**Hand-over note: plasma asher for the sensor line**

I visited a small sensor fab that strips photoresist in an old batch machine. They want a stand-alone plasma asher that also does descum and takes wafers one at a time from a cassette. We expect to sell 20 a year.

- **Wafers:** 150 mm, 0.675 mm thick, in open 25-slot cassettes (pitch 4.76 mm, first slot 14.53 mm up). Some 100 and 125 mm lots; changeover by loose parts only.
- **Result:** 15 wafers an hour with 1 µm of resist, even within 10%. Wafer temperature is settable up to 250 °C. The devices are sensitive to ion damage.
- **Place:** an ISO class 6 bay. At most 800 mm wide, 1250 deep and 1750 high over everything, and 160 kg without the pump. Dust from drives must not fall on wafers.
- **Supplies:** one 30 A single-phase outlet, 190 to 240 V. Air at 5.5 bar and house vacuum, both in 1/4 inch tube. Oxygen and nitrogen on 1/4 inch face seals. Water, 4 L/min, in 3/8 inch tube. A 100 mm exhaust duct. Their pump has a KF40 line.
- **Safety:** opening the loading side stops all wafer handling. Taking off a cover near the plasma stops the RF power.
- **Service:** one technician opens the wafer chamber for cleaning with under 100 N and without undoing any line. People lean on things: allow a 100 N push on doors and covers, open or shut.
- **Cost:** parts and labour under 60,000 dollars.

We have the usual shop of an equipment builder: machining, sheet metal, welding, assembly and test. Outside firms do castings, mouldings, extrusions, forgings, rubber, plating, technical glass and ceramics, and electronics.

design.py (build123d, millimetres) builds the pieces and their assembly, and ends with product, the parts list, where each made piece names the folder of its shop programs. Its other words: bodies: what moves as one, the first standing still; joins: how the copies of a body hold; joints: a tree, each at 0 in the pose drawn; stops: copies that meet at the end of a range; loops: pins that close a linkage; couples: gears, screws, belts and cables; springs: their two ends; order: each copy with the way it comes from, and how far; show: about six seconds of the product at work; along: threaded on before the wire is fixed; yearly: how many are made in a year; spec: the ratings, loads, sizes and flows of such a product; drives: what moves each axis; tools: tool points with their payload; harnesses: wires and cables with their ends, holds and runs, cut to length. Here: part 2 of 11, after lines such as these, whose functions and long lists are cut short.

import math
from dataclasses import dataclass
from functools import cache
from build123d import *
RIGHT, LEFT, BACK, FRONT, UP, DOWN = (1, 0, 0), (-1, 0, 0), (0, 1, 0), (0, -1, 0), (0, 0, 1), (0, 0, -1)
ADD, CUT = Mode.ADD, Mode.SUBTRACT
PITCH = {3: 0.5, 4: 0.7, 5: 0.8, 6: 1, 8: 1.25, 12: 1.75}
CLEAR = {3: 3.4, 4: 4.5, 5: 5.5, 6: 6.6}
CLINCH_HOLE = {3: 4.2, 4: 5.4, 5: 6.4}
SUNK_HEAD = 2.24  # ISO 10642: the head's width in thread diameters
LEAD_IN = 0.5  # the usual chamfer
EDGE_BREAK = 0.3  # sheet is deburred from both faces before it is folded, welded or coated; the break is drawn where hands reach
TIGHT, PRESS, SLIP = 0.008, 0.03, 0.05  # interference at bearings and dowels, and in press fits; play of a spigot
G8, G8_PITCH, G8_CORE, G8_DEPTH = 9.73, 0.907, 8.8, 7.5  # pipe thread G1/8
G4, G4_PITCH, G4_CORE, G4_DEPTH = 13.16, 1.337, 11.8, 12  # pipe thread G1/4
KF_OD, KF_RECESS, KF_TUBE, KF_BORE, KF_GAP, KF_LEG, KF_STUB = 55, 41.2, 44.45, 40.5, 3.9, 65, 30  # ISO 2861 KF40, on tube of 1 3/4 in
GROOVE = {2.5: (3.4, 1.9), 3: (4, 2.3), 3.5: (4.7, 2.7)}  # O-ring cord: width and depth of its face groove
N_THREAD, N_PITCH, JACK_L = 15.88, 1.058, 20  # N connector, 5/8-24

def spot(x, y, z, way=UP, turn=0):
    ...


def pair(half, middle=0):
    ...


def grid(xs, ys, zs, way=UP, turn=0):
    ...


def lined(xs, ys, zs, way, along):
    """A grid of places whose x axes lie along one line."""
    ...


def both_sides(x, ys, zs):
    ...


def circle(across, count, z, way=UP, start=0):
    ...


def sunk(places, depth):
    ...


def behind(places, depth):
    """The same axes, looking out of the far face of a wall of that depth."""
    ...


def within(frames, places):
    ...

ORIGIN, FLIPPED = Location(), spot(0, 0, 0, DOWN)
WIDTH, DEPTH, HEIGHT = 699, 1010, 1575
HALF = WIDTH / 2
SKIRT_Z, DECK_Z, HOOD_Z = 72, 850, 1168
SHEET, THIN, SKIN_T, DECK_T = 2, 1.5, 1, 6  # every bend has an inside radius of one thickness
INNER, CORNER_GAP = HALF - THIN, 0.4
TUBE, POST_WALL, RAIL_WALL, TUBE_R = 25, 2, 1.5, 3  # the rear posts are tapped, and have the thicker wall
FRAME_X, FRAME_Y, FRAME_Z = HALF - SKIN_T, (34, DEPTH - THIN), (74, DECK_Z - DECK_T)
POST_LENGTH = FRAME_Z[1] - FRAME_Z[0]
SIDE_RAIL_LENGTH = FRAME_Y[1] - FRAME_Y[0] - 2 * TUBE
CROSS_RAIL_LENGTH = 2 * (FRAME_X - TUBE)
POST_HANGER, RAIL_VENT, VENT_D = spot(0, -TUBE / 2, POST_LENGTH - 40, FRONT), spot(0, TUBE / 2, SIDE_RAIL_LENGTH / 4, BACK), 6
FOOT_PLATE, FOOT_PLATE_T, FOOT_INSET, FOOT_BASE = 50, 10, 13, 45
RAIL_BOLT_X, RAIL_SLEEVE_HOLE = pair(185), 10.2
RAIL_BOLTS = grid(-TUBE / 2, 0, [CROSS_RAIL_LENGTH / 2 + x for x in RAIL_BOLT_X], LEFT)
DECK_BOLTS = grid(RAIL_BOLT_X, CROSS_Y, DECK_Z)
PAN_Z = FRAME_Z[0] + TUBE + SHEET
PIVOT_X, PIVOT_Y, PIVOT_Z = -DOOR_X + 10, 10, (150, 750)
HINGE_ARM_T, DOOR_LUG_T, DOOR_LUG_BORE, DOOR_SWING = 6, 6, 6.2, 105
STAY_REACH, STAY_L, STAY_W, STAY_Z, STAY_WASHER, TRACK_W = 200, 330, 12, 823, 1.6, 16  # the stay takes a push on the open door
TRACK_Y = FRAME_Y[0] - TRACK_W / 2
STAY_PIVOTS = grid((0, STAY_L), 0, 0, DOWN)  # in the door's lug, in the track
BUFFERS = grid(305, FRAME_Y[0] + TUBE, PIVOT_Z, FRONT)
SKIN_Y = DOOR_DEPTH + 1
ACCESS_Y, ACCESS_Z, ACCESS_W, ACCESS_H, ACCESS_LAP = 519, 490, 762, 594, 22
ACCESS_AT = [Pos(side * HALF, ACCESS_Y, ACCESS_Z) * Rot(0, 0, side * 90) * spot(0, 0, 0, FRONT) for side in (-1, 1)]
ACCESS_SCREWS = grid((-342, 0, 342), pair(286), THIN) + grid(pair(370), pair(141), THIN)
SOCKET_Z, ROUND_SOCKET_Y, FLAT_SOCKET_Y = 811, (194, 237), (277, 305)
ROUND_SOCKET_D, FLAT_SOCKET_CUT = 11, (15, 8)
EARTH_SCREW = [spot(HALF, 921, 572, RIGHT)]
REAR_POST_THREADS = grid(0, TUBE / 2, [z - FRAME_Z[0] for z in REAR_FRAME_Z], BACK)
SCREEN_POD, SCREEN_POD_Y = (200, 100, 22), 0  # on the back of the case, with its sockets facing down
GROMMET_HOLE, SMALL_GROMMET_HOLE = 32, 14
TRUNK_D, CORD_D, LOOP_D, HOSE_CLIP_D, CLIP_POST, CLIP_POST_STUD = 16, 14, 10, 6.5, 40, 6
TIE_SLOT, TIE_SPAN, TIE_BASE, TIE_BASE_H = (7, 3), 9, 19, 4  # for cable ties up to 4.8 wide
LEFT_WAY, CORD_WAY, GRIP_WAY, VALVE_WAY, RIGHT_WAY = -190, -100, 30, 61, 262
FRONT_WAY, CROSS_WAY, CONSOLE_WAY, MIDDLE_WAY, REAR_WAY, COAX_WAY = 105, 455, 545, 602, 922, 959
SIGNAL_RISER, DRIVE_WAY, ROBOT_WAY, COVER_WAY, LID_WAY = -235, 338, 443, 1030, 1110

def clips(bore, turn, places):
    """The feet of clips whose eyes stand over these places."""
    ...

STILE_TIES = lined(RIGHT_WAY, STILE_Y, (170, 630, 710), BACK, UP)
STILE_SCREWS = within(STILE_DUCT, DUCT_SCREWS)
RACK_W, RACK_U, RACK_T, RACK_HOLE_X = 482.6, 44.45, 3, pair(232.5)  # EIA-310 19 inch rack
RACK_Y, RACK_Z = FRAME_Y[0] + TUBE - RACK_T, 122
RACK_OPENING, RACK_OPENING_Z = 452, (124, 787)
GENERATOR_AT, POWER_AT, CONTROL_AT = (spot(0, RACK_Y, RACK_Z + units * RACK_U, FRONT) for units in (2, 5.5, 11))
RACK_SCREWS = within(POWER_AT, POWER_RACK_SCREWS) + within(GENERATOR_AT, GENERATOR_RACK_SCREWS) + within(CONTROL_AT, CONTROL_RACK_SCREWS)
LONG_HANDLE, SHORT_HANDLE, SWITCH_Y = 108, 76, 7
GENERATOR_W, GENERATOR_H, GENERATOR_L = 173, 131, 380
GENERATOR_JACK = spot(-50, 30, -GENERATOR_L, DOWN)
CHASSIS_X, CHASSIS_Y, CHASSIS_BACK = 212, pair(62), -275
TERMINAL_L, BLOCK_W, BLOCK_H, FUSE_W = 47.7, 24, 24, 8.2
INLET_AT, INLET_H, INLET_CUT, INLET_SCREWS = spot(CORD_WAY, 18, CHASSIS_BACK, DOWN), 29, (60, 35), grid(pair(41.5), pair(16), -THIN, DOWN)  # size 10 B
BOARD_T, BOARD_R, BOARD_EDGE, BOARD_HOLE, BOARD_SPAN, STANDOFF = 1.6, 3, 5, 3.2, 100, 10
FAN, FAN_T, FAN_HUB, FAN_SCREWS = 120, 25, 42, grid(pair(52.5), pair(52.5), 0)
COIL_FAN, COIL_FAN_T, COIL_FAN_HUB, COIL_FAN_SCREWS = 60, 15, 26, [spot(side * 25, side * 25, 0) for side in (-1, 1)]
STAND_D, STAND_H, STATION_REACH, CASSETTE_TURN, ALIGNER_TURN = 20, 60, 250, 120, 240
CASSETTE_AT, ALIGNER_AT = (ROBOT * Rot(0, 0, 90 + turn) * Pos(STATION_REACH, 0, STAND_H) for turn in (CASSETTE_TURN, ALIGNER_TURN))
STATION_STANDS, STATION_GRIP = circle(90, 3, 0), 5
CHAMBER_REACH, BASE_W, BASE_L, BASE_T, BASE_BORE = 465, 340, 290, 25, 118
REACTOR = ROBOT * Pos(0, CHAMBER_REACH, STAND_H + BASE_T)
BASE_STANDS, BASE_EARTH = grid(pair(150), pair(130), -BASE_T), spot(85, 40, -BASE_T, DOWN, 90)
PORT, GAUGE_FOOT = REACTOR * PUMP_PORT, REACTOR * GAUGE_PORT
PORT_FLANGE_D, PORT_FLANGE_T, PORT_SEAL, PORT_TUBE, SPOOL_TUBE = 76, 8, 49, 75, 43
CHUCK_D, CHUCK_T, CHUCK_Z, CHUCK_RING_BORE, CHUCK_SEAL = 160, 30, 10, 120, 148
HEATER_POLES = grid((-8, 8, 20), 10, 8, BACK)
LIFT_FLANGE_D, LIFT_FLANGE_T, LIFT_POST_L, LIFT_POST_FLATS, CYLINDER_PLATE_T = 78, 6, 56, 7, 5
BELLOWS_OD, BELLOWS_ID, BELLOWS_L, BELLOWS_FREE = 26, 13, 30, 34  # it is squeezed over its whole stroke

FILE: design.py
WELD_RELIEF, CYLINDER_SCREWS = (BELLOWS_OD + 5, 4, 1.5), grid(pair(11), pair(11), 0)
CHUCK = REACTOR * Pos(0, 0, CHUCK_Z)
STEM = CHUCK * Pos(0, 0, -LIFT_FLANGE_T - BELLOWS_L)
PIN_CYLINDER = CHUCK * Pos(0, 0, -LIFT_FLANGE_T - LIFT_POST_L - CYLINDER_PLATE_T)
LINER_OD, LINER_ID, LINER_H, LINER_SEAT = 206, 196, 16, 2
LINER_GROOVE = ((LINER_OD + LINER_ID) / 2, (LINER_OD - LINER_ID) / 2 + 1)  # mean diameter, width
PUMP_RING_T, PUMP_RING_HOLES = 6, circle(180, 24, 6)

BODY, BODY_H, BODY_BORE, LEDGE_Z, LEDGE_BORE, BODY_SEAL = 250, 90, 210, 76, 166, 224
SLIT, SLIT_Z, SLIT_DEPTH = (170, 16), 45, 66
CLAMP_X, CLAMP_Y, CLAMP_H, CLAMP_HEEL, CLAMP_LEDGE, CLAMP_GROOVE = 152, 95, 24, -8, 8, (8, 7)  # groove: width, depth
CLAMP_W, CLAMP_TOE, CLAMP_BROW = 16, 6, 22
CLAMP_RELIEF = (7, 5)  # from the bolt, deep: the door's rod end and its nut pass 4 over this step, however the nut stands
CLAMPS = [spot(side * CLAMP_X, y, 0, UP, 90 + side * 90) for side in (-1, 1) for y in pair(CLAMP_Y)]
CLAMP_STOPS = [spot(side * (CLAMP_X + out), end * (CLAMP_Y + along), 0) for side in (-1, 1) for end in (-1, 1) for out,
               along in ((9, 9.5), (-9.5, -9))]  # shut, open
TILT_X, TILT_Z, TILT, TILT_LEAF_W, TILT_PIN_SEAT = -152, 8, 72, 60, 20
TILT_AT = spot(TILT_X, 0, TILT_Z, FRONT)
TILT_BLOCKS = [spot(TILT_X, side * (TILT_LEAF_W / 2 + 0.2), 0, UP, 90 - side * 90) for side in (-1, 1)]
TILT_BLOCK_H = 2 * TILT_Z
TILT_BLOCK_SCREWS = grid(0, (29, 40), TILT_BLOCK_H)
TILT_LEAF_SCREWS = grid(-BODY / 2 - 8, pair(18), 42, LEFT)
TILT_EARTHS = [spot(-BASE_W / 2, 50, -BASE_T / 2, LEFT, 90), spot(-BODY / 2, 50, 66, LEFT, 90)]  # base plate, body: the bond across the hinge
# A gas strut of 250 N takes 8 of the chamber's 19 N m about the hinge, and holds it open from half way up.
STRUT_TOP, STRUT_BOTTOM, STRUT_Y, STRUT_EYE, STRUT_CLOSED, STRUT_STROKE = (-108, 14), (-10, -73), 155, 6, 125, 60  # x, z of each eye
STRUT_L, STRUT_FACE = math.dist(STRUT_TOP, STRUT_BOTTOM), STRUT_Y - STRUT_EYE / 2 - 0.5
STRUT_PIVOTS = [spot(x, STRUT_FACE, z, BACK) for x, z in (STRUT_TOP, STRUT_BOTTOM)]
STRUT = REACTOR * Plane((STRUT_TOP[0], STRUT_Y, STRUT_TOP[1]), BACK, STRUT_PIVOTS[1].position - STRUT_PIVOTS[0].position).location
STRUT_STUD, STRUT_STUD_L, STRUT_STUD_FLATS, STRUT_STUD_THREAD = spot(STRUT_TOP[0], BODY / 2, STRUT_TOP[1], BACK), STRUT_FACE - BODY / 2, 14, 12
STRUT_FOOT, STRUT_FOOT_SCREWS = (44, 15, 20), grid(pair(15), 0, 0, DOWN)
STRUT_FOOT_AT = Pos(STRUT_BOTTOM[0], STRUT_FACE - STRUT_FOOT[1] / 2, -BASE_T - STAND_H)
STRUT_FOOT_THREAD = STRUT_FOOT_AT.inverse() * STRUT_PIVOTS[1]
SHOWER_D, BAFFLE_RING_D, DIFFUSER_D, BAFFLE_T, BAFFLE_RING_H, QUARTZ_ROOM = 172, 178, 184, 3, 4, 0.5
SHOWER_Z = 3  # each quartz piece lies on a ledge of its own, with room over it and round it
BAFFLE_RING_Z = SHOWER_Z + BAFFLE_T + QUARTZ_ROOM
DIFFUSER_Z = BAFFLE_RING_Z + BAFFLE_RING_H + QUARTZ_ROOM
RETAINER_Z = LEDGE_Z - DIFFUSER_Z - BAFFLE_T - QUARTZ_ROOM
RETAINER, RETAINER_SCREWS = REACTOR * Pos(0, 0, RETAINER_Z), circle(194, 4, 0, DOWN, start=45)
DIFFUSER_HOLES = [hole for across in (60, 100, 140) for hole in circle(across, 8, BAFFLE_T, start=22.5)]
SHOWER_HOLE, SHOWER_PITCH = 3, 17  # rings of 4, 12, 20, 28 and 36: each hole feeds the same area
SHOWER_HOLES = [hole for k in range(1, 10, 2) for hole in circle(SHOWER_PITCH * k, 4 * k, BAFFLE_T)]
JAR_D, JAR_WALL, JAR_FOOT_D, JAR_FOOT_H, JAR_H, JAR_CROWN, JAR_SEAT, JAR_SEAL = 180, 4, 184, 36, 127, 300, 2, 179.5
JAR_FLANGE_D, JAR_FLANGE_T, JAR_FLANGE_BLEND = 200, 6, 3
CUSHION_OD, CUSHION_ID, CUSHION_T, CUSHION_H, CUSHION_RIM = 206, 185, 1, 6, 2.5
JAR_KNUCKLE, JAR_STEM_D, JAR_STEM_BORE, JAR_STEM_L, JAR_STEM_BLEND = 14, 12.7, 8, 40, 4
JAR_POSTS, JAR_POST_L, JAR_PLATE, JAR_PLATE_T, JAR_PAD_T = grid(pair(95), pair(95), 0), 122, 220, 10, 5
CUSHION = REACTOR * Pos(0, 0, BODY_H - JAR_SEAT)
JAR, JAR_TOP = CUSHION * Pos(0, 0, CUSHION_T), REACTOR * Pos(0, 0, BODY_H + JAR_POST_L)
GAS_CAP = JAR * Pos(0, 0, JAR_H + JAR_STEM_L)
CAP_SEAL, CAP_SEAL_Z, CAP_PLAY = 15, -8, 0.3  # quick coupling for tube 12.7
JAR_LEAD_IN, JAR_LEAD_ANGLE, JAR_LEAD_R = 1.2, 20, 0.5  # ISO 3601-2: twice as long as the O-ring's squeeze; the tip of 11.1 enters its bore of 11.5
BAND_R, BAND_H, BAND_Z, BAND_TURN, BAND_GAP, BAND_TAB, BAND_END = 106, 25, 163, 120, 8, 17, 7  # the roll stops this many degrees short of the gap
EARTH_BAND_Z, EARTH_BAND_TURN, STRAP_T, STRAP_FOOT = 99, 90, 1, 34
STRAP_SCREW = spot(30, BODY / 2 + THIN, EARTH_BAND_Z + BAND_H / 2, BACK)
# Each band's nut is tight on a shoulder screw, whose spring draws the band shut with 63 N, and with 49 N when the band is 100 K warmer and 1.3 longer.
# The fingers then still hold 60 N.
BAND_SPRING_D, BAND_SPRING_WIRE, BAND_SPRING_COILS, BAND_SPRING_FREE, BAND_SPRING_L = 7.8, 1.2, 6, 20, 14
BAND_GRIP, BAND_HOLE, EARTH_GAP = BAND_GAP + 2 * THIN, 5.3, BAND_GAP - STRAP_T
MESH_HOLE, MESH_TURNS = 12, [10 * k for k in range(2, 35)]
BAND, EARTH_BAND = REACTOR * spot(0, 0, BAND_Z, UP, BAND_TURN), REACTOR * spot(0, 0, EARTH_BAND_Z, UP, EARTH_BAND_TURN)
FINGER_T, FINGER_FOOT, FINGER_TURNS = 1, 13, [15 * k for k in range(1, 24)]
FINGER_RIVETS = grid(BAND_R + THIN, 0, pair(6.5, BAND_H / 2), RIGHT)
SHIELD_Z, SHIELD_H, SHIELD_LAP = 240, 166, 20
SHIELD_SCREWS = both_sides(BODY / 2 + THIN, pair(45), 82) + grid(0, -BODY / 2 - THIN, 82, FRONT)
SEAM_SCREWS = both_sides(BODY / 2 + THIN, BODY / 2 + 12, 165) + grid(pair(45), BODY / 2 + 12, SHIELD_Z)
SHIELD_VENTS = circle(70, 12, SHIELD_Z) + circle(100, 18, SHIELD_Z)
# The fan blows about 13 L/s across the jar and its fingers. With 300 W in the wall the air leaves at 45 C, and the quartz stays near 125 C.
AIR_HOLE, AIR_PITCH, SOURCE_FAN = 8, 11, spot(BODY / 2, 0, 160, LEFT)
SHIELD_OUTLETS = grid(-BODY / 2 - THIN, [AIR_PITCH * k for k in range(-4, 5)], [110 + AIR_PITCH * k for k in range(10)], LEFT)

# The door floats on its carrier between silicone rings, on the seal's middle line, and so lies down on the whole cord at once.
# The cylinder holds it there with 12 N. The vacuum then draws it the last 0.8 on to the wall with 460 N, as drawn, and the carrier follows.
FLAP_W, FLAP_T, FLAP_Z, FLAP_SEAL, FLAP_SHAFT_D, FLAP_FLOAT = 200, 10, (9, 47), (184, 26), 8, 1.5
FLAP_CARRIER_W, FLAP_CARRIER_T, FLAP_CARRIER_Z, FLAP_RING = 164, 3, (-6, 37), (6.8, 1.8)
FLAP_AXIS_Y, FLAP_AXIS_Z = -BODY / 2 - FLAP_T, 17
FLAP = REACTOR * Pos(0, FLAP_AXIS_Y, FLAP_AXIS_Z)
FLAP_FACE, FLAP_CORD, DOVETAIL = spot(0, FLAP_T, SLIT_Z - FLAP_AXIS_Z, BACK), 3.5, (6, 2.6, 60)  # groove: floor, depth, flank
FLAP_SCREWS = grid((-75, 0, 75), -FLAP_FLOAT - FLAP_CARRIER_T, 0, FRONT)
FLAP_MOUNTS = grid(pair(55), 0, SLIT_Z - FLAP_AXIS_Z, FRONT)
FLAP_BEARING_H = 23  # the open door still lies between the bearings, and so locates its shaft
FLAP_BEARINGS, FLAP_BEARING_SCREWS = grid(pair(FLAP_W / 2 + 9.5), -BODY / 2, FLAP_AXIS_Z, FRONT), grid(0, (11, 22), FLAP_BEARING_H)
FLAP_JOURNAL = spot(9, 0, FLAP_T, RIGHT)
FLAP_STROKE, CRANK_X, CRANK_T, FLAP_CYLINDER_X, FLAP_CYLINDER_L = 25, 126, 6, 137, 140
ROD_TRAVEL = (-1, FLAP_STROKE - 1)  # with the door shut the piston is 1 short of its end
CRANK_THROW = ROD_TRAVEL[1] / 2  # the pin stands at 45 degrees, so the stroke turns the door by 90
CROSS_PIN, CROSS_PIN_D = spot(CRANK_T / 2, -8, 0, FRONT), 2.5
CRANK_PIN = spot(CRANK_X + CRANK_T, FLAP_AXIS_Y + CRANK_THROW, FLAP_AXIS_Z + CRANK_THROW, RIGHT)
CYLINDER_PIN = spot(BODY / 2, FLAP_AXIS_Y + CRANK_THROW + FLAP_CYLINDER_L, FLAP_AXIS_Z + CRANK_THROW, RIGHT)
FLAP_CYLINDER = FLAP * spot(FLAP_CYLINDER_X, CRANK_THROW + FLAP_CYLINDER_L, CRANK_THROW, FRONT)
FLAP_PORTS, PIN_PORTS = [spot(0, 10, z, BACK, 90) for z in (14, 79)], [spot(0, -17.75, z, FRONT, turn) for z, turn in ((-6, -45), (-41, -90))]

MATCH_X, MATCH_Y, MATCH_Z = BODY / 2, (BODY / 2, 233), (25, SHIELD_Z - THIN)
MATCH_SCREWS = grid(pair(20, 0) + pair(100), MATCH_Y[0] + THIN, 80, BACK)
MATCH_COVER_SCREWS = both_sides(MATCH_X + THIN, MATCH_Y[1] - 9, (60, 205))
TUNER_Y, TUNER_Z, TUNER_PITCH, TUNER_X, TUNER_MOTOR_X = 52, 160, 70, 15, 63
TUNER_WALLS = [Pos(x, MATCH_Y[0] + THIN, TUNER_Z) * Rot(0, turn, 0) for x, turn in ((TUNER_X + SHEET, 180), (TUNER_MOTOR_X - SHEET, 0))]
TUNER_WALL_SCREWS, TUNER_SCREWS = grid(18, -THIN, pair(58), FRONT), grid(pair(15.5), pair(15.5), SHEET)
TUNER_WALL, TUNER_FOOT, PARTITION_X, PARTITION_FOOT = (106, 149), 26, 26, 20
CAPACITORS = grid(TUNER_X, MATCH_Y[0] + THIN + TUNER_Y, pair(TUNER_PITCH / 2, TUNER_Z), RIGHT)  # load, tune
PLATE_T = 0.5  # the plates of each capacitor: count, pitch, diameter, the stator's notch, and the depth of the first
LOAD_PLATES, TUNE_PLATES = (26, 3, 54, 12, 7), (10, 7, 52, 17, 11)  # 52 gaps of 1 over 1090 mm2 give 500 pF; 20 gaps of 3 over 950 mm2 add 56 pF to 8
PADDER_AT, PADDER_D, PADDER_L = spot(PARTITION_X, 218, 64, LEFT), 20, 22
WIPER_TAG = spot(0, 10, 0)
TUNER_MOTORS = behind(CAPACITORS, TUNER_X - TUNER_MOTOR_X)
COUPLING_D, COUPLING_L, COUPLING_Z = 16, 30, 7
COUPLINGS, COUPLING_SCREWS = within(REACTOR, sunk(CAPACITORS, -COUPLING_Z)), [spot(8, 0, 5, RIGHT), spot(7.5, 0, 24, RIGHT)]
# The match is a pi: load capacitor across the input, coil in series, tune capacitor across the electrode. Both rotors are earthed.
# In its box at 13.56 MHz the coil has 1.6 to 1.75 uH, +156 to +170 ohm with its leads, and so resonates with 73 to 82 pF at its far end.
# The electrode has 24 pF unlit and 42 to 54 pF lit, its lead and bush 4. The tune capacitor adds the rest: 45 to 55 pF to strike, 15 to 36 pF to run.
# Unlit, 100 W raise 1.7 kV peak or more. Lit, 600 W give 2.6 to 4.2 kV peak on electrode and tune capacitor, and 12 to 19 A in the coil.
# The load capacitor and its padder give 770 to 1250 pF, which match a plasma of 3 to 7.5 ohm at 54 pF, and of 5 to 12 ohm at 42 pF.
COIL_AT, FORMER_D, FORMER_L, COIL_WIRE, COIL_PITCH, COIL_TURNS = spot(THIN - MATCH_X, 178, 62, RIGHT), 44, 107, 4, 8.5, 10
COIL_Z, COIL_R, COMB_W, COMB_H, COMB_THREAD = 14, (FORMER_D + COIL_WIRE + SLIP) / 2, 8, 9, 9
NOTCH_W, NOTCHES = COIL_WIRE + 0.35, grid(0, COIL_R + COIL_WIRE / 2, [COIL_Z + (k + 0.25) * COIL_PITCH for k in range(COIL_TURNS)], FRONT)
COMB_SCREWS = grid(0, FORMER_D / 2 + COMB_H, (7, FORMER_L - 6), BACK)
FORMER_SCREWS = grid(pair(12), 0, -THIN, DOWN)
RF_JACK_AT, RF_BUSH_AT = spot(-20, 210, MATCH_Z[0], DOWN), spot(-62, MATCH_Y[0] + THIN, BAND_Z + BAND_H / 2, BACK)
RF_PLUG_MOUTH = spot(26, 0, 24, RIGHT)
RF_PLUGS = [GENERATOR_AT * GENERATOR_JACK * spot(0, 0, JACK_L, UP, -90), REACTOR * RF_JACK_AT * spot(0, 0, JACK_L, UP, 180)]
MATCH_BOARD_AT = Pos(72, 168, MATCH_Z[0] + STANDOFF)
MATCH_FILTER, COIL_FAN_AT = spot(56, 217, MATCH_Z[0], DOWN), spot(-67, MATCH_Y[1], COIL_AT.position.Z, FRONT)
MATCH_VENTS = grid([AIR_PITCH * k - 100 for k in range(10)], MATCH_Y[1] + THIN, [200 + AIR_PITCH * k for k in range(3)], BACK)
CHAMBER_HANDLE = spot(MATCH_X, 160, 170, RIGHT, 90)
CHAMBER_HANDLE_SCREWS = within(CHAMBER_HANDLE, grid(0, pair(SHORT_HANDLE / 2), -THIN, DOWN))
DECK_GROMMETS = {name: spot(x, y, DECK_Z) for name, x, y in (
    ("chamber", -145, REAR_WAY), ("console", SIGNAL_RISER, MIDDLE_WAY), ("gas", 203, 730), ("mains", LEFT_WAY, MIDDLE_WAY), ("coax", LEFT_WAY, COAX_WAY))}
GAS_RISER = tuple(DECK_GROMMETS["gas"].position)

# ---------------------------------------------------------------- Vacuum line and gas panel sizes

THROTTLE_L, POPPET_STROKE = 57, 14
PORT_END = PORT * Pos(0, 0, PORT_FLANGE_T - 3 + PORT_TUBE + KF_STUB)
THROTTLE = PORT_END * Pos(0, 0, KF_GAP + THROTTLE_L / 2)
ELBOW_AT = THROTTLE.position - Vector(0, 0, THROTTLE_L / 2 + KF_GAP + KF_LEG)
SPOOL = spot(ELBOW_AT.X, ELBOW_AT.Y + KF_LEG + KF_GAP, ELBOW_AT.Z, BACK)
SPOOL_END = SPOOL * Pos(0, 0, SPOOL_TUBE + 2 * KF_STUB)
MAIN_VALVE = Pos(SPOOL_END.position + Vector(0, KF_GAP + KF_LEG, -KF_LEG)) * Rot(0, 0, -90)
KF_JOINTS = [PORT_END * Pos(0, 0, KF_GAP / 2) * Rot(0, 0, 90), THROTTLE * Pos(0, 0, (THROTTLE_L + KF_GAP) / 2) * Rot(0, 0, -90),
             SPOOL * Pos(0, 0, -KF_GAP / 2), SPOOL_END * Pos(0, 0, KF_GAP / 2)]
KF_HALVES, KF_EAR = within(KF_JOINTS, [ORIGIN, Rot(0, 0, 180)]), 10
KF_THREAD, KF_SCREW = grid(pair(40), KF_EAR, 0, BACK)
# The two halves of the pipe rest grip the main valve's outlet, and take the pump hose's pull into a bracket on the facility plate.
# They are tightened last, where the clamped line has put the valve: it slides up or down in them, and they slide 3 each way in the bracket's slots.
PIPE_REST_AT, PIPE_REST, PIPE_REST_T, PIPE_REST_GAP = Pos(MAIN_VALVE.position) * Pos(0, 0, 25), (90, 26), 12, 1
PIPE_RESTS, PIPE_REST_SCREW = within(PIPE_REST_AT, [ORIGIN, Rot(0, 0, 180)]), spot(38, 15, -SHEET, DOWN)
PIPE_REST_THREAD, PIPE_REST_BOLT = grid(pair(29), PIPE_REST[1], PIPE_REST_T / 2, BACK)
BRACKET_W, BRACKET_NOSE, BRACKET_SHELF, BRACKET_FORK, BRACKET_PLAY = 112, 20, 48, 48, 3
GAUGE_STUB, GAUGE_VALVE_L, GAUGE_SEAL = 100, 56, 19.5
GAUGE_VALVE_PORT = spot(-73, 0, GAUGE_VALVE_L / 2, LEFT)

GAS_X, GAS_PITCH, GAS_T, GAS_SPACER, GAS_AXIS = 268, 40, 3, 10, 12.7
GAS = Pos(GAS_X, DEPTH - 10, DECK_Z + GAS_SPACER + GAS_T)  # on the plate, at the inner face of its rear flange
GAS_LINES = (-GAS_PITCH, 0, GAS_PITCH)  # oxygen, nitrogen, vent
GAS_INLETS = within(GAS, grid(GAS_LINES, 0, GAS_AXIS, BACK))
INLET_HOLES, INLET_HOLE_D = grid(GAS_LINES, GAS_T, GAS_AXIS, BACK), 14.5
UNION_L, FILTER_L, MFC_L, GAS_VALVE_L, INLET_IN, INLET_OUT, CONNECTOR_L = 18, 84, 124, 57, 23, 34, 28
FILTER_Y = -INLET_IN - UNION_L - FILTER_L / 2
MFC_Y = FILTER_Y - FILTER_L / 2 - UNION_L - MFC_L / 2
GAS_VALVE_Y = MFC_Y - MFC_L / 2 - UNION_L - GAS_VALVE_L / 2
UNION_Y = [y - (length + UNION_L) / 2 for y, length in ((GAS_VALVE_Y, GAS_VALVE_L), (MFC_Y, MFC_L), (FILTER_Y, FILTER_L), (0, 2 * INLET_IN))]
MANIFOLD, MANIFOLD_BORE, MANIFOLD_PLUG_SIZE = (112, 25, 30), (8.1, 101), (8, 8)
WELD_SOCKET, WELD_NECK = (8, 3), (11, 6)  # across, long
MANIFOLD_AT = Pos(0, UNION_Y[0] - UNION_L / 2 - CONNECTOR_L - MANIFOLD[1] / 2, 0)
MANIFOLD_PORTS = grid(GAS_LINES, MANIFOLD[1] / 2, GAS_AXIS, BACK) + [spot(-GAS_PITCH / 2, 0, MANIFOLD[2])]
MANIFOLD_PLUG, MANIFOLD_FEET = spot(MANIFOLD[0] / 2, 0, GAS_AXIS, RIGHT), grid(pair(25), -6, 0, DOWN)
HOSE_END, HOSE_END_L = GAS * MANIFOLD_AT * MANIFOLD_PORTS[3] * Pos(0, 0, CONNECTOR_L), 28
MFC_FEET = [spot(side * 9, side * 34.5, 0, DOWN) for side in (-1, 1)]  # MFC foot: two M4, 69 along and 18 across
GAS_VALVE_FEET = [spot(side * 9, side * 9, 0, DOWN) for side in (-1, 1)]
GAS_VALVE_PORT = spot(0, 0, 72)
MFCS, GAS_VALVES = grid(GAS_LINES[:2], MFC_Y, 0), grid(GAS_LINES, GAS_VALVE_Y, THIN)
GAS_UNIT_FEET, GAS_KEY_HOLE = within(MFCS, MFC_FEET) + sunk(within(GAS_VALVES, GAS_VALVE_FEET), -THIN), 11
BLEED_L = 52  # in the vent line a needle valve and a check valve take the place of a flow controller
CHECK_L = MFC_L - BLEED_L - UNION_L
VENT_UNION = GAS * Pos(GAS_LINES[2], MFC_Y + (CHECK_L - BLEED_L) / 2, GAS_AXIS)
GAS_PLATE_SCREWS = grid(pair(GAS_PITCH / 2), (-110, -290), 0)

# ---------------------------------------------------------------- Socket and terminal sizes
# A socket's place has its x along the row of pins. A terminal's has its z along the wire, but a fork's has its x along it.

SOCKET_RIM, LUG_MOUTH, FERRULE_HOLE, TAB_T, TAB_L = 2, spot(21, 0, 3.2, RIGHT), (4, 8), 0.8, 7

PLUGS = {  # width and height, or diameter alone; the depth of its well; how far it stands out of the mouth
    "JST PH 2": ((5.8, 4.5), 4.5, 2.4), "JST PH 3": ((7.8, 4.5), 4.5, 2.4), "JST PH 6": ((13.8, 4.5), 4.5, 2.4), "JST PH 7": ((15.8, 4.5), 4.5, 2.4),
    "Micro-Fit 2": ((3.9, 6.9), 6, 8), "Micro-Fit 2x2": ((6.9, 6.9), 6, 8), "Micro-Fit 2x3": ((9.9, 6.9), 6, 8), "Micro-Fit 2x4": ((12.9, 6.9), 6, 8),
    "Micro-Fit 2x6": ((18.9, 6.9), 6, 8), "Mini-Fit 2": ((5.4, 9.6), 9, 11), "Mini-Fit 2x2": ((9.6, 9.6), 9, 11),
    "Mega-Fit 2x2": ((12.7, 13), 11, 14), "Mega-Fit 2x3": ((18.4, 13), 11, 14), "Mega-Fit 2x4": ((24.1, 13), 11, 14),
    "pluggable 3.81 2": ((8.4, 11), 6, 10), "pluggable 5.08 3": ((15.3, 15), 8, 10), "pluggable 5.08 4": ((20.3, 15), 8, 10),
    "D-sub 9": ((31.1, 15), 6, 34), "D-sub 15": ((39.4, 15), 6, 34), "D-sub 25": ((53.2, 15), 6, 34),
    "USB-A": ((16, 8), 12, 24), "USB-B": ((12, 11), 9, 24), "HDMI": ((20, 10), 9, 30), "C13": ((25, 17), 17, 44), "heavy-duty 3": ((73, 43), 12, 60),
    "M8 3": ((8,), 7, 30), "M8 4": ((8,), 7, 30), "M12 4": ((12,), 9, 40), "push-pull 2": ((12,), 10, 34),
}
CONTACTS = {"USB-A": (11, 1.8), "USB-B": (5.6, 3.2), "HDMI": (11, 1.3), "C13": (2, 4), "heavy-duty 3": (57, 27), "M12 4": (4.5, 4.5)}  # in the well's middle


def poles(kind, names, places):
    return kind, dict(zip(names.split(), places))


def fan_socket(size, thick):
    return {"supply": ("JST PH 2", spot(-0.28 * size, size / 2, -THIN - thick / 2, BACK))}


def servo_sockets(**depths):
    plugs = {"motor": "Micro-Fit 2x2", "brake": "Micro-Fit 2", "encoder": "Micro-Fit 2x3"}
    return {name: (plugs[name], spot(20, 0, -depth, RIGHT, 90)) for name, depth in depths.items()}


OUTLETS = {  # piece: its sockets and its groups of terminals
    "Breaker": {name: poles("ferrule", "L N", grid(pair(9.5), y, -48, DOWN)) for name, y in (("line", 22), ("load", -22))},
    "Power lamp": {"mains": poles("spade 6.3", "L N", grid(pair(8), 0, -28, DOWN))},
    "Controller case": {"mains": poles("ferrule", "L N", grid(pair(4, -34), -12, -80, DOWN)),
                        "output": poles("ferrule", "1 2", grid(pair(4, 10), -12, -80, DOWN)),
                        "sensor": poles("screw", "1 2", grid(pair(4, 31), 12, -80, DOWN))},
    "Contactor": {"line": poles("ferrule", "L N", grid((-14, 0), -42.5, 50, FRONT)), "load": poles("ferrule", "L N", grid((-14, 0), 42.5, 50, BACK)),
                  "latch": poles("ferrule", "13 14", grid((-18, -11), 25.5, 85, BACK)), "coil": poles("ferrule", "A1 A2", grid((11, 18), 25.5, 85, BACK))},
    "Safety relay": {"mains": poles("ferrule", "A1 A2 13 23", grid((-7.5, -2.5, 2.5, 7.5), -41, 50, FRONT)),
                     "drives": poles("ferrule", "14 24", grid((2.5, 7.5), 41, 50, BACK)),
                     "signals": poles("ferrule", "S11 S12 S21 S22 33 34", grid((-7, 0, 7), 25.5, (82, 92), BACK))},
    "Terminal": {"taps": poles("ferrule", "1 2 3 4 5 6", grid(pair(5.5), (-15, -5, 5), BLOCK_H))},
    "Earth terminal": {"feed": poles("ferrule", "1 2", grid(pair(5.5), -15, BLOCK_H)),
                       "taps": poles("ferrule", "1 2 3 4 5 6", grid(pair(5.5), (-5, 5, 15), BLOCK_H))},
    "Fuse terminal": {"in": poles("ferrule", "1", grid(0, -TERMINAL_L / 2, 20, FRONT)), "out": poles("ferrule", "1", grid(0, TERMINAL_L / 2, 20, BACK))},
    "Supply": {"mains": poles("fork", "L N PE", grid(70, (28.5, 19, 9.5), 14)), "output": poles("fork", "1 2", grid(70, (-19, -9.5), 14))},
    "Heater relay": {"load": poles("fork", "1 2", grid(-22, pair(14), 23, UP, 180)), "input": poles("fork", "3 4", grid(22, pair(14), 23))},
    "Mains inlet": {"cord": ("heavy-duty 3", spot(0, 0, INLET_H - SOCKET_RIM)), "poles": poles("ferrule", "L N", grid(pair(7, 6), 0, -6, DOWN)),
                    "earth": poles("ferrule", "1", grid(-16, 0, -6, DOWN))},
    "Generator case": {"mains": ("C13", spot(50, -20, -GENERATOR_L, DOWN)), "control": ("D-sub 15", spot(40, 35, -GENERATOR_L, DOWN))},
    "Computer": {"screen": ("HDMI", spot(-82, -95, 24, FRONT)), "touch": ("USB-A", spot(-58, -95, 24, FRONT, 90)),
                 "supply": ("pluggable 3.81 2", spot(-40, -95, 24, FRONT)), "link": ("D-sub 25", spot(68, -95, 24, FRONT)),
                 **{f"usb{k + 1}": ("USB-A", spot(-12 + 14 * k, -95, 24, FRONT, 90)) for k in range(4)}},
    "Servo drive": {name: (plug, spot(x, 0, 125)) for name, plug, x in (
        ("mains", "pluggable 5.08 3", -54), ("command", "D-sub 15", -14), ("encoder", "D-sub 9", 26), ("motor", "pluggable 5.08 4", 58))},
    "Valve bank": {"control": ("D-sub 9", spot(-90, 0, 13, LEFT, 90))},
    "Grip valve": {"coil": ("Micro-Fit 2", spot(0, 20, 52))},
    "Grip sensor": {"signal": ("JST PH 3", spot(0, 9, 18, BACK, 90))},
    "Flow switch": {"contact": ("M12 4", spot(0, -34, -60, FRONT))},
    "Fan frame": fan_socket(FAN, FAN_T),
    "Coil fan frame": fan_socket(COIL_FAN, COIL_FAN_T),
    "Lid switch": {"reeds": ("Micro-Fit 2x2", spot(10, 20, 6.5, BACK))},
    "Screen case": {name: (plug, spot(x, SCREEN_POD_Y, -49, FRONT)) for name, plug, x in (
        ("supply", "pluggable 3.81 2", -115), ("video", "HDMI", -72), ("touch", "USB-B", -48))},
    "Stop contacts": {"poles": poles("ferrule", "11 12", grid(7.5, pair(12), -47, DOWN))},
    "Button body": {"tabs": poles("spade 4.8", "1 2", grid(pair(4), 0, -32, DOWN))},
    "Lift servo case": servo_sockets(motor=55, brake=80, encoder=105),
    "Arm servo case": servo_sockets(motor=28, encoder=44),
    "Heater terminal": {"cold": poles("ferrule", "L N PE", HEATER_POLES), "hot": poles("screw", "L N PE", behind(HEATER_POLES, 20))},
    "Thermostat": {name: poles("spade 4.8", "1", grid(0, y, 24)) for name, y in (("in", 4.5), ("out", -4.5))},
    "Pin cylinder body": {"reeds": ("M8 3", spot(11, 6, -47, DOWN))},
    "Stepper case": {"drive": ("JST PH 7", spot(0, -21.15, -28, FRONT))},
    "Throttle body": {"motor": ("JST PH 6", spot(88, -21, 0, FRONT, 90))},
    "Gauge": {"signal": ("D-sub 9", spot(0, 0, 119))},
    "Oxygen controller": {"signal": ("D-sub 9", spot(0, 0, 122, UP, 90))},
}
OUTLETS |= {"Cover switch": OUTLETS["Lid switch"], "Nitrogen controller": OUTLETS["Oxygen controller"]}
PLUG_PAIRS = {  # piece: the pairs that latch in its wall. No two on the power box are alike, and the live half of each has the sockets.
    "Power chassis": {name: (plug, spot(x, y, CHASSIS_BACK, DOWN)) for name, plug, x, y in (
        ("console", "Mini-Fit 2x2", -194, 32), ("heater", "Mega-Fit 2x2", -194, 6), ("drives", "Mega-Fit 2x3", -190, -22),
        ("generator", "Mega-Fit 2x4", -25, -22),
        ("lids", "Micro-Fit 2x2", 130, 20), ("sensor", "push-pull 2", 160, 20), ("enable", "Micro-Fit 2", 165, -10), ("supply", "Mini-Fit 2", 194, -10))},
    "Cable mast": {"robot": ("Micro-Fit 2x4", spot(0, 0, ROBOT_WAY - PAN_Z, FRONT))},
}
MATCH_TIES = {"air": lined((-75, -15, 95), REAR_WAY - 5 - REACTOR.position.Y, MATCH_Z[0], DOWN, RIGHT) + lined(MATCH_X, 140, 48, RIGHT, BACK),
              "wires": lined((-88, 0, 82), REAR_WAY + 7 - REACTOR.position.Y, MATCH_Z[0], DOWN, RIGHT) + lined(MATCH_X, 140, 65, RIGHT, BACK)}
COAX_POST = clips(HOSE_CLIP_D, -90, [spot(-95, RF_JACK_AT.position.Y, MATCH_Z[0], DOWN)])


# ---------------------------------------------------------------- Features
# Each of these adds to, or cuts from, the part that is being built.

STANDING, HANGING = (Align.CENTER, Align.CENTER, Align.MIN), (Align.CENTER, Align.CENTER, Align.MAX)


def block(xs, ys, zs, mode=ADD):
    with Locations((sum(xs) / 2, sum(ys) / 2, sum(zs) / 2)):
        Box(*(abs(b - a) for a, b in (xs, ys, zs)), mode=mode)


def disc(across, z0, z1, at=(0, 0), mode=ADD):
    with Locations((*at, min(z0, z1))):
        Cylinder(across / 2, abs(z1 - z0), align=STANDING, mode=mode)


def boss(places, across, height):
    with Locations(*places):
        Cylinder(across / 2, height, align=STANDING)


def drill(places, across, depth):
    with Locations(*places):
        Cylinder(across / 2, depth, align=HANGING, mode=CUT)


def lead_in(places, across, size=LEAD_IN):
    with Locations(*places):
        Cone(across / 2, across / 2 + size, size, align=HANGING, mode=CUT)


def seat(places, across, depth, lead=LEAD_IN):
    """A reamed or bored hole, H7, with a chamfered mouth."""
    drill(places, across, depth)
    lead_in(places, across, lead)


def dowel_hole(places, across, depth):
    """Reamed blind; the drill before the reamer goes deeper."""
    drill(places, across, depth)
    drill(places, across - 0.2, depth + 0.5)


def tap(places, size, depth):
    """A blind metric thread, with its core hole three pitches deeper."""
    drill(places, size, depth)
    drill(places, size - PITCH[size], depth + 3 * PITCH[size])


def pipe_port(places):  # G1/8
    drill(places, G8, G8_DEPTH)
    drill(places, G8_CORE, G8_DEPTH + 3 * G8_PITCH)


def countersink(places, size, depth):
    """A clearance hole for an ISO 10642 screw."""
    drill(places, CLEAR[size], depth)
    with Locations(*places):
        Cone(size / 2, SUNK_HEAD * size / 2, (SUNK_HEAD - 1) * size / 2, align=HANGING, mode=CUT)


def turned(*profile, mode=ADD, arc=360):
    """The outline (radius, z), revolved about z. A third size chamfers that corner."""
    with BuildSketch(Plane.XZ) as section:
        Polygon(*[corner[:2] for corner in profile], align=None)
        for r, z, size in [corner for corner in profile if corner[2:] > (0,)]:
            chamfer(section.vertices().sort_by_distance((r, z))[0], size)
    revolve(section.sketch, Axis.Z, arc, mode=mode)


def sleeve(outside, inside, z0, z1, mode=ADD, edge=0):
    turned((inside / 2, z0, edge), (outside / 2, z0, edge), (outside / 2, z1, edge), (inside / 2, z1, edge), mode=mode)


def rod(across, z0, z1, edge=LEAD_IN):
    turned((0, z0), (across / 2, z0, edge), (across / 2, z1, edge), (0, z1))


def stud(size, length, z=0):
    """The outline of a threaded stud under a shoulder at z, with its lead-in and relief."""
    root, relief = size / 2 - 0.7 * PITCH[size], z - 1.5 * PITCH[size]
    return [(0, z - length), (size / 2, z - length, 0.7 * PITCH[size]), (size / 2, relief), (root, relief), (root, z)]


def ring_groove(mean, wide, z0, z1):
    sleeve(mean + wide, mean - wide, z0, z1, CUT)


def seal_groove(mean, cord, z, way=UP):
    wide, deep = GROOVE[cord]
    ring_groove(mean, wide, z, z - way[2] * deep)


def raised(sketch, place, z0, z1, mode=ADD):
    plane = Plane(place).offset(min(z0, z1))
    extrude(plane * sketch, abs(z1 - z0), dir=plane.z_dir, mode=mode)


def pad(size, z0, z1, at=(0, 0), radius=0, place=ORIGIN, mode=ADD):
    """A rectangle, with rounded corners or fully round ends, extruded along the z of a place."""
    with BuildSketch() as outline:
        with Locations(at):
            if radius >= min(size) / 2:
                SlotOverall(max(size), min(size), rotation=0 if size[0] > size[1] else 90)
            elif radius:
                RectangleRounded(*size, radius)
            else:
                Rectangle(*size)
    raised(outline.sketch, place, z0, z1, mode)


def prism(corners, z0, z1, radius=0, place=ORIGIN, mode=ADD):
    with BuildSketch() as outline:
        Polygon(*corners, align=None)
        if radius:
            fillet(outline.vertices(), radius)
    raised(outline.sketch, place, z0, z1, mode)


def hexagon(flats, z0, z1, place=ORIGIN, mode=ADD):
    prism([polar(flats / math.sqrt(3), 60 * k) for k in range(6)], z0, z1, place=place, mode=mode)


def lozenge(near, far, span, z0, z1, place=ORIGIN, mode=ADD):
    """Two circles of these radii, span apart along x, with their tangents."""
    lean = math.degrees(math.acos((near - far) / span))
    (x0, y0), (x1, y1) = polar(near, lean), polar(far, lean)
    with BuildSketch() as outline:
        with BuildLine():
            Line((x0, -y0), (span + x1, -y1))
            ThreePointArc((span + x1, -y1), (span + far, 0), (span + x1, y1))
            Line((span + x1, y1), (x0, y0))
            ThreePointArc((x0, y0), (-near, 0), (x0, -y0))
        make_face()
    raised(outline.sketch, place, z0, z1, mode)


def flange(start, end, out, inward, leg, t, angle=90, ears=(0, 0)):
    """A bend and its straight leg. It begins on the sheet's outer face from start to end, runs on along out and turns inward.
    Ears widen the leg at its two ends to close a corner."""
    start, end, out, inward = Vector(start), Vector(end), Vector(out), Vector(inward)
    along, plane = (end - start).normalized(), Plane(start, out, out.cross(inward))
    outer, inner = ([Vector(0, 2 * t) + Vector(polar(r, a - 90)) for a in (0, angle / 2, angle)] for r in (2 * t, t))
    reach = Vector(polar(leg, angle))
    with BuildSketch(plane) as bend:
        with BuildLine():
            ThreePointArc(*outer)
            Line(outer[2], inner[2])
            ThreePointArc(*inner[::-1])
            Line(inner[0], outer[0])
        make_face()
    extrude(bend.sketch, (end - start).length, dir=along)
    with BuildSketch(Plane(start - along * ears[0], plane.x_dir, plane.z_dir)) as straight:
        Polygon(outer[2], outer[2] + reach, inner[2] + reach, inner[2], align=None)
    extrude(straight.sketch, (end - start).length + sum(ears), dir=along)


def folded(xs, ys, zs, inward, t, flanges):
    """A sheet whose outer face lies at the one single value of xs, ys, zs, with flanges {side: height}; all sizes are outside."""
    spans = [list(v) if isinstance(v, tuple) else [v, v] for v in (xs, ys, zs)]
    sides = {([abs(c) for c in side].index(1), int(sum(side) > 0)): side for side in flanges}
    through = [abs(c) for c in inward].index(1)
    for axis, end in sides:
        spans[axis][end] += -2 * t if end else 2 * t
    block(*[(a, b + t * c) for (a, b), c in zip(spans, inward)])
    for (axis, end), side in sides.items():
        across = 3 - axis - through
        ends = [[span[end if k == axis else which] for k, span in enumerate(spans)] for which in (0, 1)]
        ears = [(2 * t if axis < across else t - CORNER_GAP) * ((across, which) in sides) for which in (0, 1)]
        flange(*ends, side, inward, flanges[side] - 2 * t, t, ears=ears)


def break_edges(t, edge):
    """Both long edges of every cut face that a sheet of this thickness has so far. An edge of 0 gives the piece as it is cut."""
    if edge:
        chamfer([side for face in faces() for side in face.edges() if side.length > 5 * t and face.area < 1.1 * t * side.length], edge)


def barbs(size, wall):
    """The catches of a snap-in part, on the two ends of its body, behind a wall."""
    for side in (-1, 1):
        x = side * size[0] / 2
        prism([(x, -wall), (x + side * 0.5, -wall), (x, -wall - 4)], -size[1] / 4, size[1] / 4, place=spot(0, 0, 0, FRONT))


def tie_slots(places, t):
    """A bridge between two slots, for a cable tie."""
    with Locations(*within(places, grid(0, pair(TIE_SPAN / 2), 0))):
        Box(*TIE_SLOT, t, align=HANGING, mode=CUT)


def plug_shape(plug, more, z0, z1, place, mode=ADD):
    size = [side + more for side in PLUGS[plug][0]]
    with BuildSketch() as outline:
        Rectangle(*size) if size[1:] else Circle(size[0] / 2)
    raised(outline.sketch, place, z0, z1, mode)


def plug_holes(piece):
    for plug, place in PLUG_PAIRS[piece].values():
        plug_shape(plug, 0.3, -THIN, 0, place, CUT)


def outlets(piece):
    """The sockets, clamps, tabs and terminal screws of a bought unit."""
    for kind, where in OUTLETS[piece].values():
        if kind in PLUGS:
            plug_shape(kind, 1.8, 0, SOCKET_RIM, where)
            plug_shape(kind, 0.2, SOCKET_RIM - PLUGS[kind][1], SOCKET_RIM, where, CUT)
            if kind in CONTACTS:
                pad(CONTACTS[kind], SOCKET_RIM - PLUGS[kind][1], 0, place=where)
        elif kind == "fork":
            boss(where.values(), 4, TAB_T)
            boss(sunk(where.values(), -TAB_T), 7, 2)
        elif kind.startswith("spade"):
            for place in where.values():
                pad((float(kind.split()[1]), TAB_T), 0, TAB_L, place=place)
        else:
            drill(where.values(), *FERRULE_HOLE)


# ---------------------------------------------------------------- Standard parts

SOCKET = {3: 2, 4: 2.5, 5: 3, 6: 4}


@cache
def make_cap_screw(size, length, vent=0):  # ISO 4762
    head, key = {3: (5.5, 2.5), 4: (7, 3), 5: (8.5, 4), 6: (10, 5)}[size]
    with BuildPart() as screw:
        turned((vent / 2, -length), (size / 2, -length), (size / 2, 0), (head / 2, 0), (head / 2, size), (vent / 2, size))
        hexagon(key, size / 2, size, mode=CUT)
    return screw.part


@cache
def make_button_screw(size, length, bore=0):  # ISO 7380
    head, high = {3: 5.7, 4: 7.6, 5: 9.5, 6: 10.5}[size] / 2, 0.55 * size
    with BuildPart() as screw:
        turned((bore / 2, -length), (size / 2, -length), (size / 2, 0), (head, 0), (head, 0.2 * high), (0.8 * head, 0.65 * high), (0.5 * head, high),
               (bore / 2, high))
        hexagon(SOCKET[size], 0.3 * high, high, mode=CUT)
    return screw.part


@cache
def make_sunk_screw(size, length, vent=0):  # ISO 10642
    with BuildPart() as screw:
        turned((vent / 2, -length), (size / 2, -length), (size / 2, (1 - SUNK_HEAD) * size / 2), (SUNK_HEAD * size / 2, 0), (vent / 2, 0))
        hexagon(SOCKET[size], -size / 2, 0, mode=CUT)
    return screw.part


@cache
def make_set_screw(size, length):  # ISO 4026
    with BuildPart() as screw:
        disc(size, -length, 0)
        hexagon(size / 2, -size / 2, 0, mode=CUT)
    return screw.part


@cache
def make_threaded_stud(size, length):  # DIN 976
    with BuildPart() as bolt:
        disc(size, -length, 0)
    return bolt.part


@cache
def make_shoulder_screw(size, shoulder, length):
    """Its shoulder, one size over the thread, seats on z = 0."""
    with BuildPart() as screw:
        disc(size, -length, 0)
        disc(size + 0.97, 0, shoulder)
        disc(size + 5, shoulder, shoulder + 3)
        hexagon(3, shoulder + 1, shoulder + 3, mode=CUT)
    return screw.part


@cache
def make_nut(size, flats=None, high=None):  # ISO 4032, or a panel nut of the given sizes
    flats, high = (flats, high) if flats else {3: (5.5, 2.4), 4: (7, 3.2), 5: (8, 4.7), 6: (10, 5.2), 12: (18, 10.8)}[size]
    with BuildPart() as nut:
        hexagon(flats, 0, high)
        disc(size, 0, high, mode=CUT)
    return nut.part


@cache
def make_clinch_nut(size):
    with BuildPart() as nut:
        sleeve({4: 7.9, 5: 8.7}[size], size, 0, 2)
        sleeve(CLINCH_HOLE[size], size, -0.9, 0)
    return nut.part


@cache
def make_weld_stud():  # ISO 13918 PT M4 x 10
    with BuildPart() as bolt:
        disc(5.5, 0, 0.8)
        disc(4, 0, 10)
    return bolt.part


@cache
def make_ring(outside, inside, high, edge=0):
    """A spacer, standoff, collar or bearing ring."""
    with BuildPart() as ring:
        sleeve(outside, inside, 0, high, edge=edge)
    return ring.part


@cache
def make_pin(across, length):
    with BuildPart() as pin:
        disc(across, 0, length)
        chamfer(pin.edges().filter_by(GeomType.CIRCLE), min(across / 15, LEAD_IN))
    return pin.part


def make_dowel(across, length):  # ISO 2338, m6
    return make_pin(across + TIGHT, length)


def make_rivet(across, grip):
    with BuildPart() as rivet:
        head = [(across / 2, 0), (0.88 * across, 0), (0.7 * across, 0.35 * across), (0.35 * across, 0.55 * across), (0, 0.6 * across)]
        turned(*head, *[(r, -grip - z) for r, z in head[::-1]])
    return rivet.part


@cache
def make_o_ring(mean, cord):
    with BuildPart() as seal:
        Torus(mean / 2, cord / 2)
    return seal.part


@cache
def make_grommet(wall, across=GROMMET_HOLE):
    hole, rim = across / 2, 3 if across == GROMMET_HOLE else 2
    with BuildPart() as grommet:
        turned((hole - rim, 2), (hole + 2, 2, 1), (hole + 2, 0), (hole, 0), (hole, -wall), (hole + 1.2, -wall), (hole - 1, -wall - 2), (hole - rim, -wall - 2))
    return grommet.part


@cache
def make_screw_plug(thread):
    length, head, key = {G8: (6, 14, 5), G4: (9, 18, 6)}[thread]
    with BuildPart() as plug:
        disc(thread, -length, 0)
        disc(head, 0, 3)
        hexagon(key, -1, 3, mode=CUT)
    return plug.part


# ---------------------------------------------------------------- Frame

def square_tube(length, wall):
    pad((TUBE, TUBE), 0, length, radius=TUBE_R)
    pad((TUBE - 2 * wall,) * 2, 0, length, radius=TUBE_R - wall, mode=CUT)


def make_front_post():
    with BuildPart() as post:
        square_tube(POST_LENGTH, RAIL_WALL)
        drill([POST_HANGER], VENT_D, RAIL_WALL)  # the frame hangs by this hole for coating
    return post.part


def make_rear_post():
    with BuildPart() as post:
        square_tube(POST_LENGTH, POST_WALL)
        drill(REAR_POST_THREADS, 4, POST_WALL)  # M4 for the rear panel
    return post.part


def make_side_rail():
    with BuildPart() as rail:
        square_tube(SIDE_RAIL_LENGTH, RAIL_WALL)
        drill([RAIL_VENT], VENT_D, RAIL_WALL)  # vent for welding
    return rail.part


def make_cross_rail():
    with BuildPart() as rail:
        square_tube(CROSS_RAIL_LENGTH, RAIL_WALL)
        drill(RAIL_BOLTS, CLEAR[6], TUBE)
        drill(RAIL_BOLTS, RAIL_SLEEVE_HOLE, RAIL_WALL)  # a sleeve drops in here and keeps the bolt from crushing the tube
    return rail.part


def make_facility_rail():
    with BuildPart() as rail:
        square_tube(CROSS_RAIL_LENGTH, RAIL_WALL)
        drill([RAIL_VENT], VENT_D, RAIL_WALL)  # vent for welding
    return rail.part


def make_foot_plate():
    with BuildPart() as plate:
        block(pair(FOOT_PLATE / 2), (-FOOT_INSET, FOOT_PLATE - FOOT_INSET), (0, FOOT_PLATE_T))
        disc(12, 0, FOOT_PLATE_T, mode=CUT)  # M12
    return plate.part


def make_levelling_foot():
    with BuildPart() as foot:
        turned((0, 0), (FOOT_BASE / 2, 0), (FOOT_BASE / 2, 3), (17, 7), (10, 11), (8.5, 15), (8.5, 21), (6, 21), (6, 120), (0, 120))
        hexagon(14, 21, 28)
    return foot.part


def make_rack_frame(edge=EDGE_BREAK):
    y = RACK_Y + RACK_T
    with BuildPart() as frame:
        block(pair(FRAME_X - TUBE + 10), (y, y + THIN), (FRAME_Z[0] + TUBE, FRAME_Z[1] - TUBE))
        pad((RACK_OPENING, RACK_OPENING_Z[1] - RACK_OPENING_Z[0]), -THIN, 0, (0, sum(RACK_OPENING_Z) / 2), 2, spot(0, y, 0, FRONT), CUT)
        break_edges(THIN, edge)
        drill(sunk(RACK_SCREWS, RACK_T) + BUFFERS, CLINCH_HOLE[5], THIN)
        drill(sunk(STILE_SCREWS, THIN), CLINCH_HOLE[4], THIN)
        tie_slots(STILE_TIES, THIN)
    return frame.part


def make_hinge_arm():
    """It reaches round the door's flange to the pivot; the flange stops on its rear edge."""
    post = -FRAME_X + TUBE - PIVOT_X
    with BuildPart() as arm:
        prism([(0, -5), (post + 12, -5), (post + 12, 44), (post, 44), (post, 5), (0, 5)], -HINGE_ARM_T, 0)
        disc(10, -HINGE_ARM_T, 0)
        disc(5, -HINGE_ARM_T, 0, mode=CUT)  # M5
    return arm.part


def stay_end(swing):
    """Where the stay's pin stands in its track when the door is open this far."""
    x, y = polar(STAY_REACH, -swing)
    return PIVOT_X + x + math.sqrt(STAY_L ** 2 - (TRACK_Y - PIVOT_Y - y) ** 2)


def make_stay_track():
    """It is welded to the top rail; the left end of its slot stops the door."""
    left, right = stay_end(DOOR_SWING) - 3, stay_end(0) + 6
    with BuildPart() as track:
        block((left - 12, right + 8), pair(TRACK_W / 2), (0, DOOR_LUG_T))
        pad((right - left, CLEAR[6]), 0, DOOR_LUG_T, ((left + right) / 2, 0), CLEAR[6] / 2, mode=CUT)
    return track.part


def make_door_stay():
    with BuildPart() as stay:
        pad((STAY_L + STAY_W, STAY_W), 0, DOOR_LUG_T, (STAY_L / 2, 0), STAY_W / 2)
        drill(STAY_PIVOTS, 5, DOOR_LUG_T)  # M5
    return stay.part


def make_latch_keeper():
    """Its foot lies on the rack frame at y = 0; the latch's bolt drops behind its tongue."""
    reach, zs = 37, (-24, 0)
    with BuildPart() as keeper:
        folded(0, (-reach + 2 * SHEET, 0), zs, RIGHT, SHEET, {BACK: 30})
        flange((SHEET, -reach + 2 * SHEET, zs[0]), (SHEET, -reach + 2 * SHEET, zs[1]), FRONT, LEFT, 28, SHEET)
    return keeper.part


def skin(side, edge):
    place = ACCESS_AT[side > 0]
    block((side * FRAME_X, side * HALF), (SKIN_Y, DEPTH), (SKIRT_Z, DECK_Z - 1))
    pad((ACCESS_W - 2 * ACCESS_LAP, ACCESS_H - 2 * ACCESS_LAP), -SKIN_T, 0, radius=10, place=place, mode=CUT)
    break_edges(SKIN_T, edge)
    drill(sunk(within(place, ACCESS_SCREWS), THIN), CLINCH_HOLE[5], SKIN_T)


def make_left_skin(edge=EDGE_BREAK):
    with BuildPart() as sheet:
        skin(-1, edge)
    return sheet.part


def make_right_skin(edge=EDGE_BREAK):
    with BuildPart() as sheet:
        skin(1, edge)
        drill(grid(HALF, ROUND_SOCKET_Y, SOCKET_Z, RIGHT), ROUND_SOCKET_D, SKIN_T)
        for y in FLAT_SOCKET_Y:
            pad(FLAT_SOCKET_CUT, -SKIN_T, 0, place=spot(HALF, y, SOCKET_Z, RIGHT, 90), mode=CUT)
        drill(EARTH_SCREW, CLINCH_HOLE[5], SKIN_T)
    return sheet.part


def deck_stands():
    return within([CASSETTE_AT, ALIGNER_AT], STATION_STANDS) + within(REACTOR, BASE_STANDS)


def deck_holes():
    return DECK_BOLTS + sunk(deck_stands(), STAND_H) + behind(within(REACTOR * STRUT_FOOT_AT, STRUT_FOOT_SCREWS), 0)
